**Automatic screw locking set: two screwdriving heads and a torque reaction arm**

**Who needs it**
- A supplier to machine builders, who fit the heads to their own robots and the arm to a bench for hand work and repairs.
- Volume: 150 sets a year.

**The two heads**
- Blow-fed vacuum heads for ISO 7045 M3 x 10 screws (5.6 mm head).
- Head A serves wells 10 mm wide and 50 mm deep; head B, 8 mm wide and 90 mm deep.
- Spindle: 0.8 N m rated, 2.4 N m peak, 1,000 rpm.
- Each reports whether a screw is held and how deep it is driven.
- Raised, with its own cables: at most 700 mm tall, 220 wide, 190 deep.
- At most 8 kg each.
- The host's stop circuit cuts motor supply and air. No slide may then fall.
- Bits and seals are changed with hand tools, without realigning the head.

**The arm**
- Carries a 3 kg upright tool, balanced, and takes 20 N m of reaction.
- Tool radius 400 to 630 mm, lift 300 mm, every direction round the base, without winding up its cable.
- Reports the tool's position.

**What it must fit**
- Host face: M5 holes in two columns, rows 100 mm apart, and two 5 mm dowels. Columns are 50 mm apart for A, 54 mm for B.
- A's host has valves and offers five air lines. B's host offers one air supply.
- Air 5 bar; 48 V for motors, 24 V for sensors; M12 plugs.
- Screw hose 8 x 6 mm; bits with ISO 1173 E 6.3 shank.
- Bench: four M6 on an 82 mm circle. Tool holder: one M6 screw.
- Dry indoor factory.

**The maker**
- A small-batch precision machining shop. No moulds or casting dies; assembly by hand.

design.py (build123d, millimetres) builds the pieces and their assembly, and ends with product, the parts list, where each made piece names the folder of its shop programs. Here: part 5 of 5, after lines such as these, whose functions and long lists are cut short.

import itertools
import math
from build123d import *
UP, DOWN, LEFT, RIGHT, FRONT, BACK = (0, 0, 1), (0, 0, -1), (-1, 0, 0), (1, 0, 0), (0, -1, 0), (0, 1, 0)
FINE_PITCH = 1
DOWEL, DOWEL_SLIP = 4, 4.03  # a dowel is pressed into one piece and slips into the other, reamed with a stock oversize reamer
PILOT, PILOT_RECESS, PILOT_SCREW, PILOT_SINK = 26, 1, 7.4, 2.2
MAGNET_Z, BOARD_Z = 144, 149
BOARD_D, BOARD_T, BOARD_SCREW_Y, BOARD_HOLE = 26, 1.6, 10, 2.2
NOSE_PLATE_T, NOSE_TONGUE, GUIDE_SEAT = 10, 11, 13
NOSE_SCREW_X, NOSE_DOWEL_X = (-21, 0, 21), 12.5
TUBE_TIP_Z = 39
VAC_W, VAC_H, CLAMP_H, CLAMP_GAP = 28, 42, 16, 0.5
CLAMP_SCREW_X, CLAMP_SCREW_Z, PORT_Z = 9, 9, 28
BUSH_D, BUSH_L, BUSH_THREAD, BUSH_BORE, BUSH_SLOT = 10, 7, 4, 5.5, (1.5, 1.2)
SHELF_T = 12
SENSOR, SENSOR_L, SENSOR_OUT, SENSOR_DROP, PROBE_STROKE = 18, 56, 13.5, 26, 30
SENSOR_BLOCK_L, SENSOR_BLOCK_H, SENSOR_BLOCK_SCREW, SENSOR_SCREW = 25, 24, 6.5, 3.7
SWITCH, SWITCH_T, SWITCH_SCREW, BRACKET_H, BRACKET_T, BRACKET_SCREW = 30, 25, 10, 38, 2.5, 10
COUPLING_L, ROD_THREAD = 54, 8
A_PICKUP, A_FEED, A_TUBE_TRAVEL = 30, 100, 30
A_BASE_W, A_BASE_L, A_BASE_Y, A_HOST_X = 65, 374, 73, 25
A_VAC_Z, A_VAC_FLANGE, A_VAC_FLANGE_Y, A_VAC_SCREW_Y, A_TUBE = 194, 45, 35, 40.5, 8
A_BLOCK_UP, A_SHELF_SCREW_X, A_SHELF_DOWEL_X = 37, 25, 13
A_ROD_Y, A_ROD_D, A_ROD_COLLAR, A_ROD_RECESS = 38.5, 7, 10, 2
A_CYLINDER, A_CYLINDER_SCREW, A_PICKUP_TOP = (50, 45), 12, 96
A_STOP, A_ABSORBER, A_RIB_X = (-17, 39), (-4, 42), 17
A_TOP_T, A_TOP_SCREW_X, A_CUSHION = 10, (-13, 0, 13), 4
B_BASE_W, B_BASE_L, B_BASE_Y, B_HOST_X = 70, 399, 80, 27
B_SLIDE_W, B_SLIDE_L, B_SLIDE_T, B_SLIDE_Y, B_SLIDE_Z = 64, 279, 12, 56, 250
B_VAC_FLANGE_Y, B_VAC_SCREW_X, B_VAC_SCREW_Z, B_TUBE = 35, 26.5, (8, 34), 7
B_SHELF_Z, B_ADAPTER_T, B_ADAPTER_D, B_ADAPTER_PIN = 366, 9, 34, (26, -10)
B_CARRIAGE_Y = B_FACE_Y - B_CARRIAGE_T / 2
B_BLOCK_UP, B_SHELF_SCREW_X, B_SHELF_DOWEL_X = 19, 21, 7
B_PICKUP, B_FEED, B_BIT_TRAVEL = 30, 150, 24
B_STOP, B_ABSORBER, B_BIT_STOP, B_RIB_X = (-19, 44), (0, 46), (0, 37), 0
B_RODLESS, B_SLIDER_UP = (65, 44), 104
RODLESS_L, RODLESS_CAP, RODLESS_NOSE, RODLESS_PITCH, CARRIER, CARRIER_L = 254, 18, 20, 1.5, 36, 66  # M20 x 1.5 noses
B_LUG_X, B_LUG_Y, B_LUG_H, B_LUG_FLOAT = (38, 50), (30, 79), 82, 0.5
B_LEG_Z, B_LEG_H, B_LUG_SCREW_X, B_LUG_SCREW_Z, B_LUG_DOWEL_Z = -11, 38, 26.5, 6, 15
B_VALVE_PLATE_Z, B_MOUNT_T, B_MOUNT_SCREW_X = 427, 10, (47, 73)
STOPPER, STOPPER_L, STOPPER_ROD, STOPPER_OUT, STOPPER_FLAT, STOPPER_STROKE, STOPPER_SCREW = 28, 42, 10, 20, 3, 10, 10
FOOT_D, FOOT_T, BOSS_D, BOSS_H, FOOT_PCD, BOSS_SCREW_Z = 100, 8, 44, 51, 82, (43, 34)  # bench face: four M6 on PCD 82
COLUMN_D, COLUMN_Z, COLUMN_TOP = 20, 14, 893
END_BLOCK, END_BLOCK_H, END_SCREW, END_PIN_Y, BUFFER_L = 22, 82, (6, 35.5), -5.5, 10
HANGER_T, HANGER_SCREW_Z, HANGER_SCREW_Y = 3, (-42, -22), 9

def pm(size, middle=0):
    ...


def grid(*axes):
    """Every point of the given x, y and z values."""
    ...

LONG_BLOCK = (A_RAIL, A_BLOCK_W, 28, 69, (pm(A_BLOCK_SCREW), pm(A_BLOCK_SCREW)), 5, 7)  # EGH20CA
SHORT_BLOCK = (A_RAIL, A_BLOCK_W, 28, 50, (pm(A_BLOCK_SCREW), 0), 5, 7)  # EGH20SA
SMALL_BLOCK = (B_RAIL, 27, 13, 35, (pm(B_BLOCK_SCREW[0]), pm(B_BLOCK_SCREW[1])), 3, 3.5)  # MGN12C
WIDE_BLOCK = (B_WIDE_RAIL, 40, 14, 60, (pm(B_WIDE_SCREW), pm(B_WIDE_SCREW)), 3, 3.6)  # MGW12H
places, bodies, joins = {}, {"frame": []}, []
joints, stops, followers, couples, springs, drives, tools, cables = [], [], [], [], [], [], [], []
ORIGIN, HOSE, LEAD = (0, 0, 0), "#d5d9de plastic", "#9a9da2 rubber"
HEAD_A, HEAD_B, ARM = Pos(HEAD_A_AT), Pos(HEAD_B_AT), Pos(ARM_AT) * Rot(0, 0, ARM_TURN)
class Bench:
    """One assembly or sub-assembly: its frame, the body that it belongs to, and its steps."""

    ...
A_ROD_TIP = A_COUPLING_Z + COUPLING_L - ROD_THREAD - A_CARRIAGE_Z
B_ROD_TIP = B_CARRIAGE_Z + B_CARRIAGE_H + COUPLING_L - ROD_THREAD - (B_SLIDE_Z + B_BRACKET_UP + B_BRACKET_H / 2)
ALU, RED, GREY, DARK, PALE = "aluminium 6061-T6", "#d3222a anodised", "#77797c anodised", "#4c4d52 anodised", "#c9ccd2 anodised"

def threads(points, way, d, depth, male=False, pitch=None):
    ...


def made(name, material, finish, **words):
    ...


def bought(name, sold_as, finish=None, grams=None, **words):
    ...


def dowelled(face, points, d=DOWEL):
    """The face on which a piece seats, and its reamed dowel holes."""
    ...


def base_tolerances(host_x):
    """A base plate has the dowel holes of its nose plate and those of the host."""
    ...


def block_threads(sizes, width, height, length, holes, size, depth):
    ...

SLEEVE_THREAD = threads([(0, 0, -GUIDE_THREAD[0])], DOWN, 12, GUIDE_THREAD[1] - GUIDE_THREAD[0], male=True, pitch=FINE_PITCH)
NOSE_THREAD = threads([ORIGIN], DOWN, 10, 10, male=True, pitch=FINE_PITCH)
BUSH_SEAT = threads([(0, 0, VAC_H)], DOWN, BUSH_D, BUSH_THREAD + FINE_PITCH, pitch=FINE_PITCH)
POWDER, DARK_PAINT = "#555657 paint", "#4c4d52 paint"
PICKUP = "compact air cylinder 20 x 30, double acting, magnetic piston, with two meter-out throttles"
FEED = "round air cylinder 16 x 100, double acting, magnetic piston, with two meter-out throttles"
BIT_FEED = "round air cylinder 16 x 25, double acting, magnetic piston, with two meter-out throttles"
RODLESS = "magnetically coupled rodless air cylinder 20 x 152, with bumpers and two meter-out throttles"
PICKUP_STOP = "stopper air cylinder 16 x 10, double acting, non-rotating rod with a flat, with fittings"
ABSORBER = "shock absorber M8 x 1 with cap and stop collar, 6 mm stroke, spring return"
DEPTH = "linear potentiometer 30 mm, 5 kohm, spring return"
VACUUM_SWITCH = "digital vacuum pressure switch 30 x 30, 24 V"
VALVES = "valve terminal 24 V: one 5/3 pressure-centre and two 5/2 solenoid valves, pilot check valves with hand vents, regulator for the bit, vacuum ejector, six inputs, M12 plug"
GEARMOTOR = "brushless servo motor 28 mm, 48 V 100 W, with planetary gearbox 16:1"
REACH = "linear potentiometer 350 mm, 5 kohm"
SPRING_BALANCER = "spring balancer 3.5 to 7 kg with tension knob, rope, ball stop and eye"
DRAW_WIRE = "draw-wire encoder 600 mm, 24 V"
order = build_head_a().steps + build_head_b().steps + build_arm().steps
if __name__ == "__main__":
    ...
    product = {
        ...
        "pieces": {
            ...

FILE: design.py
            **made("Jaw", "stainless steel 420", "stainless steel"),
            **made("Jaw spring", "spring steel", "steel"),
            **made("Guide sleeve A", "stainless steel 303", "stainless steel", threads=SLEEVE_THREAD),
            **made("Guide sleeve B", "stainless steel 303", "stainless steel", threads=SLEEVE_THREAD),
            **made("Nose rib", ALU, RED),
            **made("Tube clamp", ALU, RED),
            **made("Tube sleeve A", "stainless steel 303", "stainless steel"),
            **made("Tube sleeve B", "stainless steel 303", "stainless steel"),
            **made("Vacuum tube A", "stainless steel 420", "stainless steel"),
            **made("Vacuum tube B", "stainless steel 420", "stainless steel"),
            **made("Bit bush", "phosphor bronze", "bronze", threads=threads([(0, 0, BUSH_L)], DOWN, BUSH_D, BUSH_THREAD, male=True, pitch=FINE_PITCH)),
            **made("Sensor block", ALU, RED),
            **made("Base plate A", ALU, GREY),
            **made("Nose plate A", ALU, RED, threads=threads([(*A_STOP, 0)], UP, 6, NOSE_PLATE_T) + threads([(*A_ABSORBER, 0)], UP, 8, NOSE_PLATE_T, pitch=FINE_PITCH)),
            **made("Top bracket", ALU, GREY, threads=threads([(*A_ABSORBER, 0)], UP, 8, A_TOP_T, pitch=FINE_PITCH)),
            **made("Vacuum block A", ALU, RED, threads=threads([(0, A_ROD_Y, VAC_H - A_ROD_RECESS)], DOWN, 6, 13) + BUSH_SEAT),
            **made("Guide rod", "stainless steel 303", "stainless steel", threads=threads([(0, 0, -2)], DOWN, 6, 9, male=True)),
            **made("Tube spring", "spring steel", "steel"),
            **made("Shelf A", ALU, RED),
            **made("Carriage A", ALU, RED),
            **made("Striker A", ALU, RED),
            **made("Switch bracket A", "structural steel S355", POWDER),
            **made("Junction block", ALU, GREY),
            **made("Plug plate", ALU, GREY),
            **made("Base plate B", ALU, GREY),
            **made("Nose plate B", ALU, RED, threads=threads([(*B_STOP, 0)], UP, 6, NOSE_PLATE_T) + threads([(*B_ABSORBER, 0)], UP, 8, NOSE_PLATE_T, pitch=FINE_PITCH)),
            **made("Top stop", ALU, RED),
            **made("Slide plate", ALU, RED),
            **made("Vacuum block B", ALU, RED, threads=threads([(*B_BIT_STOP, VAC_H)], DOWN, 6, 18) + BUSH_SEAT),
            **made("Shelf B", ALU, RED),
            **made("Driver adapter", ALU, RED),
            **made("Carriage B", ALU, RED),
            **made("Rod plate", ALU, GREY),
            **made("Cylinder bracket", ALU, GREY),
            **made("Striker B", ALU, RED),
            **made("Drive lug", ALU, RED),
            **made("Stopper bracket", ALU, RED),
            **made("Cylinder foot", ALU, RED),
            **made("Valve plate", ALU, RED),
            **made("Guard", "steel DC01", POWDER),
            **made("Switch bracket B", "structural steel S355", POWDER),
            **made("Arm base", "steel C45", "blackened steel"),
            **made("Column", "hardened shaft steel", "chrome", threads=threads([(0, 0, COLUMN_TOP - COLUMN_Z)], DOWN, 8, 16)),
            **made("Thin rod", "hardened shaft steel", "chrome"),
            **made("Reach rod", "hardened shaft steel", "chrome"),
            **made("Lower link", ALU, RED),
            **made("Top cap", ALU, RED),
            **made("Collar", ALU, RED),
            **made("Lift housing", ALU, RED),
            **made("Bushing spacer", ALU, "aluminium"),
            **made("Reach spacer", ALU, "aluminium"),
            **made("Bearing spacer", "stainless steel 304", "stainless steel"),
            **made("Beam", ALU, RED),
            **made("Reach housing", ALU, RED),
            **made("End block", ALU, RED, threads=threads([(0, END_PIN_Y, END_BLOCK_H / 2)], DOWN, 4, 8.2)),
            **made("Sensor pin", "aluminium 7075-T6", RED, threads=threads([(0, 0, -1.5)], DOWN, 4, 5.5, male=True) + threads([(0, 0, 32)], DOWN, 5, 10, male=True)),
            **made("Head", ALU, RED),
            **made("Cap ring", ALU, PALE),
            **made("Column plug", "brass C360", "brass", threads=threads([(0, 0, -2.5)], DOWN, 8, 11.5, male=True)),
            **made("Sensor hanger", "aluminium 5052-H32", RED),
            **made("Wire tab", ALU, RED),
            **bought("Screw M2x5", "ISO4762 M2x5"),
            **bought("Screw M2x6", "ISO4762 M2x6"),
            **bought("Screw M2x20", "ISO4762 M2x20"),
            **bought("Screw M3x8", "ISO4762 M3x8"),
            **bought("Screw M3x10", "ISO4762 M3x10"),
            **bought("Screw M3x12", "ISO4762 M3x12"),
            **bought("Screw M3x16", "ISO4762 M3x16"),
            **bought("Screw M3x45", "ISO4762 M3x45"),
            **bought("Screw M4x8", "ISO4762 M4x8"),
            **bought("Screw M4x10", "ISO4762 M4x10"),
            **bought("Screw M4x12", "ISO4762 M4x12"),
            **bought("Screw M4x16", "ISO4762 M4x16"),
            **bought("Screw M4x20", "ISO4762 M4x20"),
            **bought("Screw M4x25", "ISO4762 M4x25"),
            **bought("Screw M4x30", "ISO4762 M4x30"),
            **bought("Screw M4x35", "ISO4762 M4x35"),
            **bought("Screw M5x12", "ISO4762 M5x12"),
            **bought("Screw M5x16", "ISO4762 M5x16"),
            **bought("Screw M8x20", "ISO4762 M8x20"),
            **bought("Button screw M2.5x8", "ISO7380 M2.5x8"),
            **bought("Button screw M3x6", "ISO7380 M3x6"),
            **bought("Button screw M3x8", "ISO7380 M3x8"),
            **bought("Set screw M5x5", "ISO4026 M5x5"),
            **bought("Set screw M6x12", "ISO4026 M6x12"),
            **bought("Stop bolt M6x40", "ISO4017 M6x40"),
            **bought("Stop bolt M6x60", "ISO4017 M6x60"),
            **bought("Stop button", "hardened flat rest button 10 x 6 with M6 stud", "blackened steel", 6, threads=threads([ORIGIN], DOWN, 6, 10, male=True)),
            **bought("Pickup buffer", "stop bolt M6 with polyurethane buffer 10 x 4, 95 Shore A", "blackened steel", 4, threads=threads([ORIGIN], DOWN, 6, 10, male=True)),
            **bought("Hose clip", "nylon P-clip for 4 mm hose", "black plastic", 0.3),
            **bought("Nut M3", "ISO4032 M3"),
            **bought("Nut M5", "ISO4035 M5"),
            **bought("Nut M6", "ISO4035 M6"),
            **bought("Nut M8x1", "ISO4035 M8x1"),
            **bought("Nut M12x1", "ISO4035 M12x1"),
            **bought("Nut M20x1.5", "ISO4035 M20x1.5"),
            **bought("Washer M4", "large washer 4.3 x 12 x 1, ISO 7093", "steel", 0.8),
            **bought("Dowel 2x6", "ISO2338 2x6"),
            **bought("Dowel 2x8", "ISO2338 2x8"),
            **bought("Spring pin 2x18", "coiled spring pin 2 x 18, ISO 8750", "steel", 0.3),
            **bought("Dowel 4x10", "ISO2338 4x10"),
            **bought("Dowel 4x20", "ISO2338 4x20"),
            **bought("Swivel dog", "parallel key 5 x 5 x 10, DIN 6885 A", "steel", 1.8),
            **bought("Bit seal", "ORING 5x1.5"),
            **bought("Sleeve seal", "ORING 7.5x1.5"),
            **bought("Spindle bearing outer", "BEARING 688"),
            **bought("Spindle bearing inner", "BEARING 688"),
            **bought("Head bearing outer", "BEARING 6804"),
            **bought("Head bearing inner", "BEARING 6804"),
            **bought("Spindle clip", "DIN6799 6"),
            **bought("Chuck ball", "BALL 2.5"),
            **bought("Chuck ring", "round wire circlip for a 10 mm shaft, DIN 7993 A", "steel", 0.1, flexible=True),
            **bought("Column circlip", "circlip for a 32 mm bore, DIN 472", "blackened steel", 2.5),
            **bought("Thin rod circlip", "circlip for a 15 mm bore, DIN 472", "blackened steel", 0.5),
            **bought("Reach circlip", "circlip for a 21 mm bore, DIN 472", "blackened steel", 1),
            **bought("Guide bush A", "dry-running polymer plain bush 8 x 10 x 10", "#555657 plastic", 0.4),
            **bought("Guide bush B", "dry-running polymer plain bush 7 x 9 x 10", "#555657 plastic", 0.4),
            **bought("Magnet", "MAGNET 6x3"),  # magnetised across its diameter
            **bought("Rail 20", "linear guide rail EGR20 x 350", "steel", 730),
            **bought("Long block 20", "linear guide ball block EGH20CA", "steel", 240, threads=block_threads(*LONG_BLOCK)),
            **bought("Short block 20", "linear guide ball block EGH20SA", "steel", 150, threads=block_threads(*SHORT_BLOCK)),
            **bought("Rail 12", "linear guide rail MGNR12 x 374", "steel", 243),
            **bought("Block 12", "linear guide ball block MGN12C", "steel", 34, threads=block_threads(*SMALL_BLOCK)),
            **bought("Wide rail", "linear guide rail MGWR12 x 150", "steel", 224),
            **bought("Wide block", "linear guide ball block MGW12H", "steel", 103, threads=block_threads(*WIDE_BLOCK)),
            **bought("Pickup cylinder", PICKUP, PALE, 150, threads=threads([(s, s, 0) for s in pm(A_CYLINDER_SCREW)], UP, 5, 10)),
            **bought("Pickup piston", PICKUP, "chrome", 42, threads=threads([(0, 0, A_PICKUP_TOP)], DOWN, 5, ROD_THREAD + 1)),
            **bought("Feed cylinder", FEED, PALE, 75, threads=NOSE_THREAD),
            **bought("Feed piston", FEED, "chrome", 36, threads=threads([(0, 0, A_ROD_TIP)], UP, 5, ROD_THREAD, male=True)),
            **bought("Bit cylinder", BIT_FEED, PALE, 42, threads=NOSE_THREAD),
            **bought("Bit piston", BIT_FEED, "chrome", 24, threads=threads([(0, 0, B_ROD_TIP)], UP, 5, ROD_THREAD, male=True)),
            **bought("Floating joint", "floating joint M5", "steel", 32, threads=threads([ORIGIN], UP, 5, 19, male=True) + threads([(0, 0, COUPLING_L)], DOWN, 5, ROD_THREAD + 1)),
            **bought("Rodless cylinder", RODLESS, "stainless steel", 200,
                     threads=threads([(0, 0, -2 * B_MOUNT_T), (0, 0, RODLESS_L)], UP, RODLESS_NOSE, 2 * B_MOUNT_T, male=True, pitch=RODLESS_PITCH)),
            **bought("Rodless carrier", RODLESS, PALE, 260),
            **bought("Stopper cylinder", PICKUP_STOP, PALE, 80),
            **bought("Stopper rod", PICKUP_STOP, "chrome", 35),
            **bought("Shock absorber", ABSORBER, "blackened steel", 17, threads=threads([ORIGIN], DOWN, 8, 45, male=True, pitch=FINE_PITCH)),
            **bought("Absorber plunger", ABSORBER, "black plastic", 3),
            **bought("Depth sensor", DEPTH, GREY, 40, threads=threads(grid(pm(SENSOR_SCREW), SENSOR / 2, SENSOR_DROP), FRONT, 3, 4.5)),
            **bought("Depth probe", DEPTH, "stainless steel", 6),
            **bought("Pressure switch", VACUUM_SWITCH, "white plastic", 42, threads=threads([(s, 0, s) for s in pm(SWITCH_SCREW)], FRONT, 3, 5.5) + threads([(0, 10, 0)], FRONT, 5, 6)),
            **bought("Switch display", VACUUM_SWITCH, "#8f97b8 plastic", 1),
            **bought("Elbow", "push-in elbow fitting M5 for 4 mm hose", "white plastic", 5, threads=threads([ORIGIN], DOWN, 5, 4, male=True)),
            **bought("Fitting", "straight push-in fitting M5 for 4 mm hose", "nickel", 3, threads=threads([ORIGIN], DOWN, 5, 4, male=True)),
            **bought("Band switch", "reed switch 24 V with two-core cable, for a round cylinder", "black plastic", 3),
            **bought("Switch holder", "holder with a 4 mm round slot, for a 16 mm round cylinder", "black plastic", 1),
            **bought("Switch band", "nylon band clip for a 16 mm round cylinder", "white plastic", 0.4, flexible=True),
            **bought("Slot switch", "reed switch 24 V with two-core cable, clip-in for a 4 mm round slot", "black plastic", 1),
            **bought("Switch rail", "aluminium profile 16 x 6.5 x 274 with a 4 mm round slot", PALE, 68),
            **bought("Sensor hub", "passive distributor 24 V, six sensor sockets to one cable of 8 cores", "black plastic", 15),
            **bought("Arm hub", "passive distributor 24 V, three sensor sockets to one cable of 17 cores", "black plastic", 15),
            **bought("Signal plug", "angled M12 connector with mounting foot, 8 poles, 30 V 2 A", "black plastic", 12),
            **bought("Sensor plug", "angled M12 connector with mounting foot, 8 poles, 30 V 2 A, with the opposite contacts of the signal plug", "black plastic", 12),
            **bought("Power plug", "angled M12 power connector with mounting foot, 3 poles, 63 V 12 A", "black plastic", 12),
            **bought("Arm plug", "angled M12 connector with mounting foot, 17 poles, 30 V 1.5 A", "black plastic", 12),
            **bought("Cable eye", "nylon stand-off holder for 5 mm cable, with M4 stud", "black plastic", 1, threads=threads([ORIGIN], LEFT, 4, 5, male=True)),
            **bought("Valve manifold", VALVES, DARK, 80),
            **bought("Valve", VALVES, "#555657 plastic", 55),
            **bought("Ejector", VALVES, "#3a3b3d plastic", 70),
            **bought("Gearbox", GEARMOTOR, DARK_PAINT, 85),
            **bought("Planet carrier", GEARMOTOR, "steel", 55),
            **bought("Motor stator", GEARMOTOR, "steel", 190, threads=threads(grid(0, pm(BOARD_SCREW_Y), BOARD_Z), DOWN, 2, 5)),
            **bought("Motor rotor", GEARMOTOR, "steel", 80),
            **bought("Socket M12", "panel connector M12, 8 poles", "nickel", 12, threads=threads([ORIGIN], DOWN, 12, 8, male=True, pitch=FINE_PITCH)),
            **bought("Power socket", "panel connector M12 power, 3 poles, 63 V 12 A, with a keyed inner plug", "nickel", 10,
                     threads=threads([ORIGIN], DOWN, 12, 6, male=True, pitch=FINE_PITCH)),
            **bought("Sensor socket", "panel connector M12, 8 poles, 30 V 2 A, with an 80 mm pigtail", "nickel", 10,
                     threads=threads([ORIGIN], DOWN, 12, 8, male=True, pitch=FINE_PITCH)),
            **bought("Bit A", "screwdriver bit PH1 x 235, S2 steel, ISO 1173 E 6.3 shank", "steel", 27),
            **bought("Bit B", "screwdriver bit PH1 x 305, S2 steel, ISO 1173 E 6.3 shank", "steel", 37),
            **bought("Link bush", "flanged sintered bronze bush 20 x 24 x 16", "bronze", 17),
            **bought("Column bushing", "linear-rotary ball bearing 20 x 32 x 42", "steel", 100),
            **bought("Thin rod bushing", "linear ball bearing LM8UU", "steel", 14),
            **bought("Reach bushing", "linear ball bearing LM12UU", "steel", 32),
            **bought("Buffer", "rubber buffer 11 x 10 with M4 stud", "#b9d98a plastic", 3, threads=threads([ORIGIN], DOWN, 4, 7, male=True)),
            **bought("Reach sensor", REACH, "#c8c3ba anodised", 300),
            **bought("Reach sensor rod", REACH, "stainless steel", 72),
            **bought("Balancer", SPRING_BALANCER, "#d3222a paint", 420),
            **bought("Balancer cover", SPRING_BALANCER, "#bdb8b0 paint", 70),
            **bought("Balancer knob", SPRING_BALANCER, "white plastic", 12),
            **bought("Balancer drum", SPRING_BALANCER, "steel", 900),
            **bought("Rope ball", SPRING_BALANCER, "white plastic", 11),
            **bought("Rope eye", SPRING_BALANCER, "steel", 5),
            **bought("Height sensor", DRAW_WIRE, "#b8579a anodised", 90, threads=threads(grid(0, pm(HANGER_SCREW_Y), 0), DOWN, 3, 7)),
            **bought("Height encoder", DRAW_WIRE, "#c8c3ba anodised", 100),
            **bought("Wire nozzle", DRAW_WIRE, PALE, 5),
            **bought("Wire end", "wire terminal with M3 stud", "steel", 2, threads=threads([ORIGIN], DOWN, 3, 7, male=True)),
        },
        # Pressed dowels are m6 in H7, drawn at their nominal size
        "bodies": bodies, "joins": joins, "joints": joints, "stops": stops, "followers": followers, "couples": couples,
        "springs": springs, "drives": drives, "tools": tools, "order": order,

        "tolerances": {
            "Base plate A": base_tolerances(A_HOST_X), "Base plate B": base_tolerances(B_HOST_X),
            **{f"Nose plate {head}": dowelled((NOSE_DOWEL_X / 2, y, NOSE_PLATE_T / 2), grid(pm(NOSE_DOWEL_X), y - DOWEL, NOSE_PLATE_T / 2), DOWEL_SLIP)
               for head, y in zip("AB", (A_BASE_Y, B_BASE_Y))},
            "Shelf A": dowelled((0, PILOT, SHELF_T), grid(pm(A_SHELF_DOWEL_X), A_ROD_Y, SHELF_T / 2)),
            "Carriage A": dowelled((A_SHELF_DOWEL_X + DOWEL, A_ROD_Y, 0), grid(pm(A_SHELF_DOWEL_X), A_ROD_Y, DOWEL), DOWEL_SLIP),
            "Slide plate": dowelled((0, 0, VAC_H / 2), grid(pm(B_VAC_SCREW_X), B_SLIDE_T / 2, VAC_H / 2)
                                    + grid(B_LUG_SCREW_X, B_SLIDE_T / 2, pm(B_LUG_DOWEL_Z, B_SLIDER_UP + B_LEG_Z))),
            "Vacuum block B": dowelled((0, B_SLIDE_Y, VAC_H / 2), grid(pm(B_VAC_SCREW_X), B_SLIDE_Y - DOWEL, VAC_H / 2), DOWEL_SLIP),
            "Drive lug": dowelled((B_LUG_SCREW_X, B_SLIDE_Y + B_SLIDE_T, B_LEG_Z), grid(B_LUG_SCREW_X, B_LUG_Y[1] - DOWEL, pm(B_LUG_DOWEL_Z, B_LEG_Z)), DOWEL_SLIP),
            "Shelf B": dowelled((0, PILOT, SHELF_T), grid(pm(B_ADAPTER_PIN[0]), B_ADAPTER_PIN[1], SHELF_T / 2) + grid(pm(B_SHELF_DOWEL_X), B_CARRIAGE_Y, SHELF_T / 2)),
            "Carriage B": dowelled((0, B_CARRIAGE_Y, 0), grid(pm(B_SHELF_DOWEL_X), B_CARRIAGE_Y, DOWEL), DOWEL_SLIP),
            "Driver adapter": dowelled((B_ADAPTER_PIN[0], 0, 0), [point for z in (1, B_ADAPTER_T - 1) for point in grid(pm(B_ADAPTER_PIN[0]), B_ADAPTER_PIN[1], z)], DOWEL_SLIP),
        },
        # Supplies, all from the tightening controller, which has a cabinet of its own:
        #   48 V, 2.3 A a motor (6.8 A for 0.2 s at peak torque, 1.7 A rms over a cycle): servo drive -> power plug on the base plate (12 A)
        #     -> arched cable -> power socket on the pod (12 A) -> three-core flat lead -> stator. About 10 W of loss leave by the driver's case and flange.
        #   24 V, 16 mA a board, which makes its own 5 V, with clock, select and data as three RS-422 pairs: signal plug on the base plate -> arched cable -> socket on the driver's cap,
        #     or arm plug -> arm hub -> socket on the arm's cap; then an eight-core lead -> encoder board.
        #   24 V, 0.1 A on A: sensor plug on the top bracket -> sensor hub -> vacuum switch, depth potentiometer, and the reed switches at both ends of the pick-up and the feed cylinder.
        #   24 V, 0.5 A on B: valve terminal (five coils) -> vacuum switch, depth potentiometer, and the reed switches for feed home, pick-up, feed end and bit home.
        #   24 V, 0.1 A on the arm: arm plug on the base -> arm hub -> reach potentiometer and draw-wire encoder.
        #   Air at 5 bar: A's two cylinders and its vacuum from the host's valves by the junction block; B's three and its vacuum from its own terminal.
        #   Each reed switch's cable has two cores: 24 V out and the signal back.
        #   The next screw is blown, and the host may move, only while both home switches of a head are made.
        #   Each rail is fused in the cabinet, whose stop button cuts the 48 V and the air; B's pilot check valves then hold its slides. A has none yet, so its slides may fall. No axis has a brake.
        "cables": cables,
        "stands": False,
        # Three mounting faces: each head is bolted to its own host's slide, inside that host's guarding, and the arm to a bench.
        "mounted": ["Base plate A-1", "Base plate B-1", "Arm base-1"],
        "show": [
            {"move": {"B stopper": STOPPER_STROKE}, "seconds": 0.2},
            {"move": {"A pickup": A_PICKUP, "B feed": B_PICKUP, "arm swivel": 35, "arm reach": 180}, "seconds": 1.2},
            {"move": {"B stopper": 0}, "seconds": 0.2},
            {"move": {"A feed": A_FEED - A_TUBE_TRAVEL, "B feed": B_FEED, "arm lift": -220}, "seconds": 1.2},
            {"move": {"A feed": A_FEED, "A spindle": -1440, "B bit": B_BIT_TRAVEL, "B spindle": -1440, "arm lift": -250}, "seconds": 2, "steady": True},
            {"move": {"A pickup": 0, "A feed": 0, "B feed": 0, "B bit": 0, "arm lift": 0, "arm swivel": 0, "arm reach": 0}, "seconds": 1.6},
        ],
        "spec": {
            "grams": 20000,
            "volts": 48,
            "mates": [["Arm base-1", f"PCD {FOOT_PCD}"], ["End block-1", "M6"]],
            "loads": [{"joint": f"{head} spindle", "newton_metres": 2.4} for head in "AB"] + [{"on": "End block-1", "newtons": 30, "way": DOWN}],
            "flows": [{"of": "air", "bar": 0.8, "in": frame.point((0, 0, TUBE_TIP_Z + 1)), "out": frame.point((18, -VAC_W / 2 - 10, z + PORT_Z))}
                      for frame, z in ((Bench(HEAD_A, "frame"), A_VAC_Z), (Bench(HEAD_B, "frame"), B_SLIDE_Z))],
        },
    }
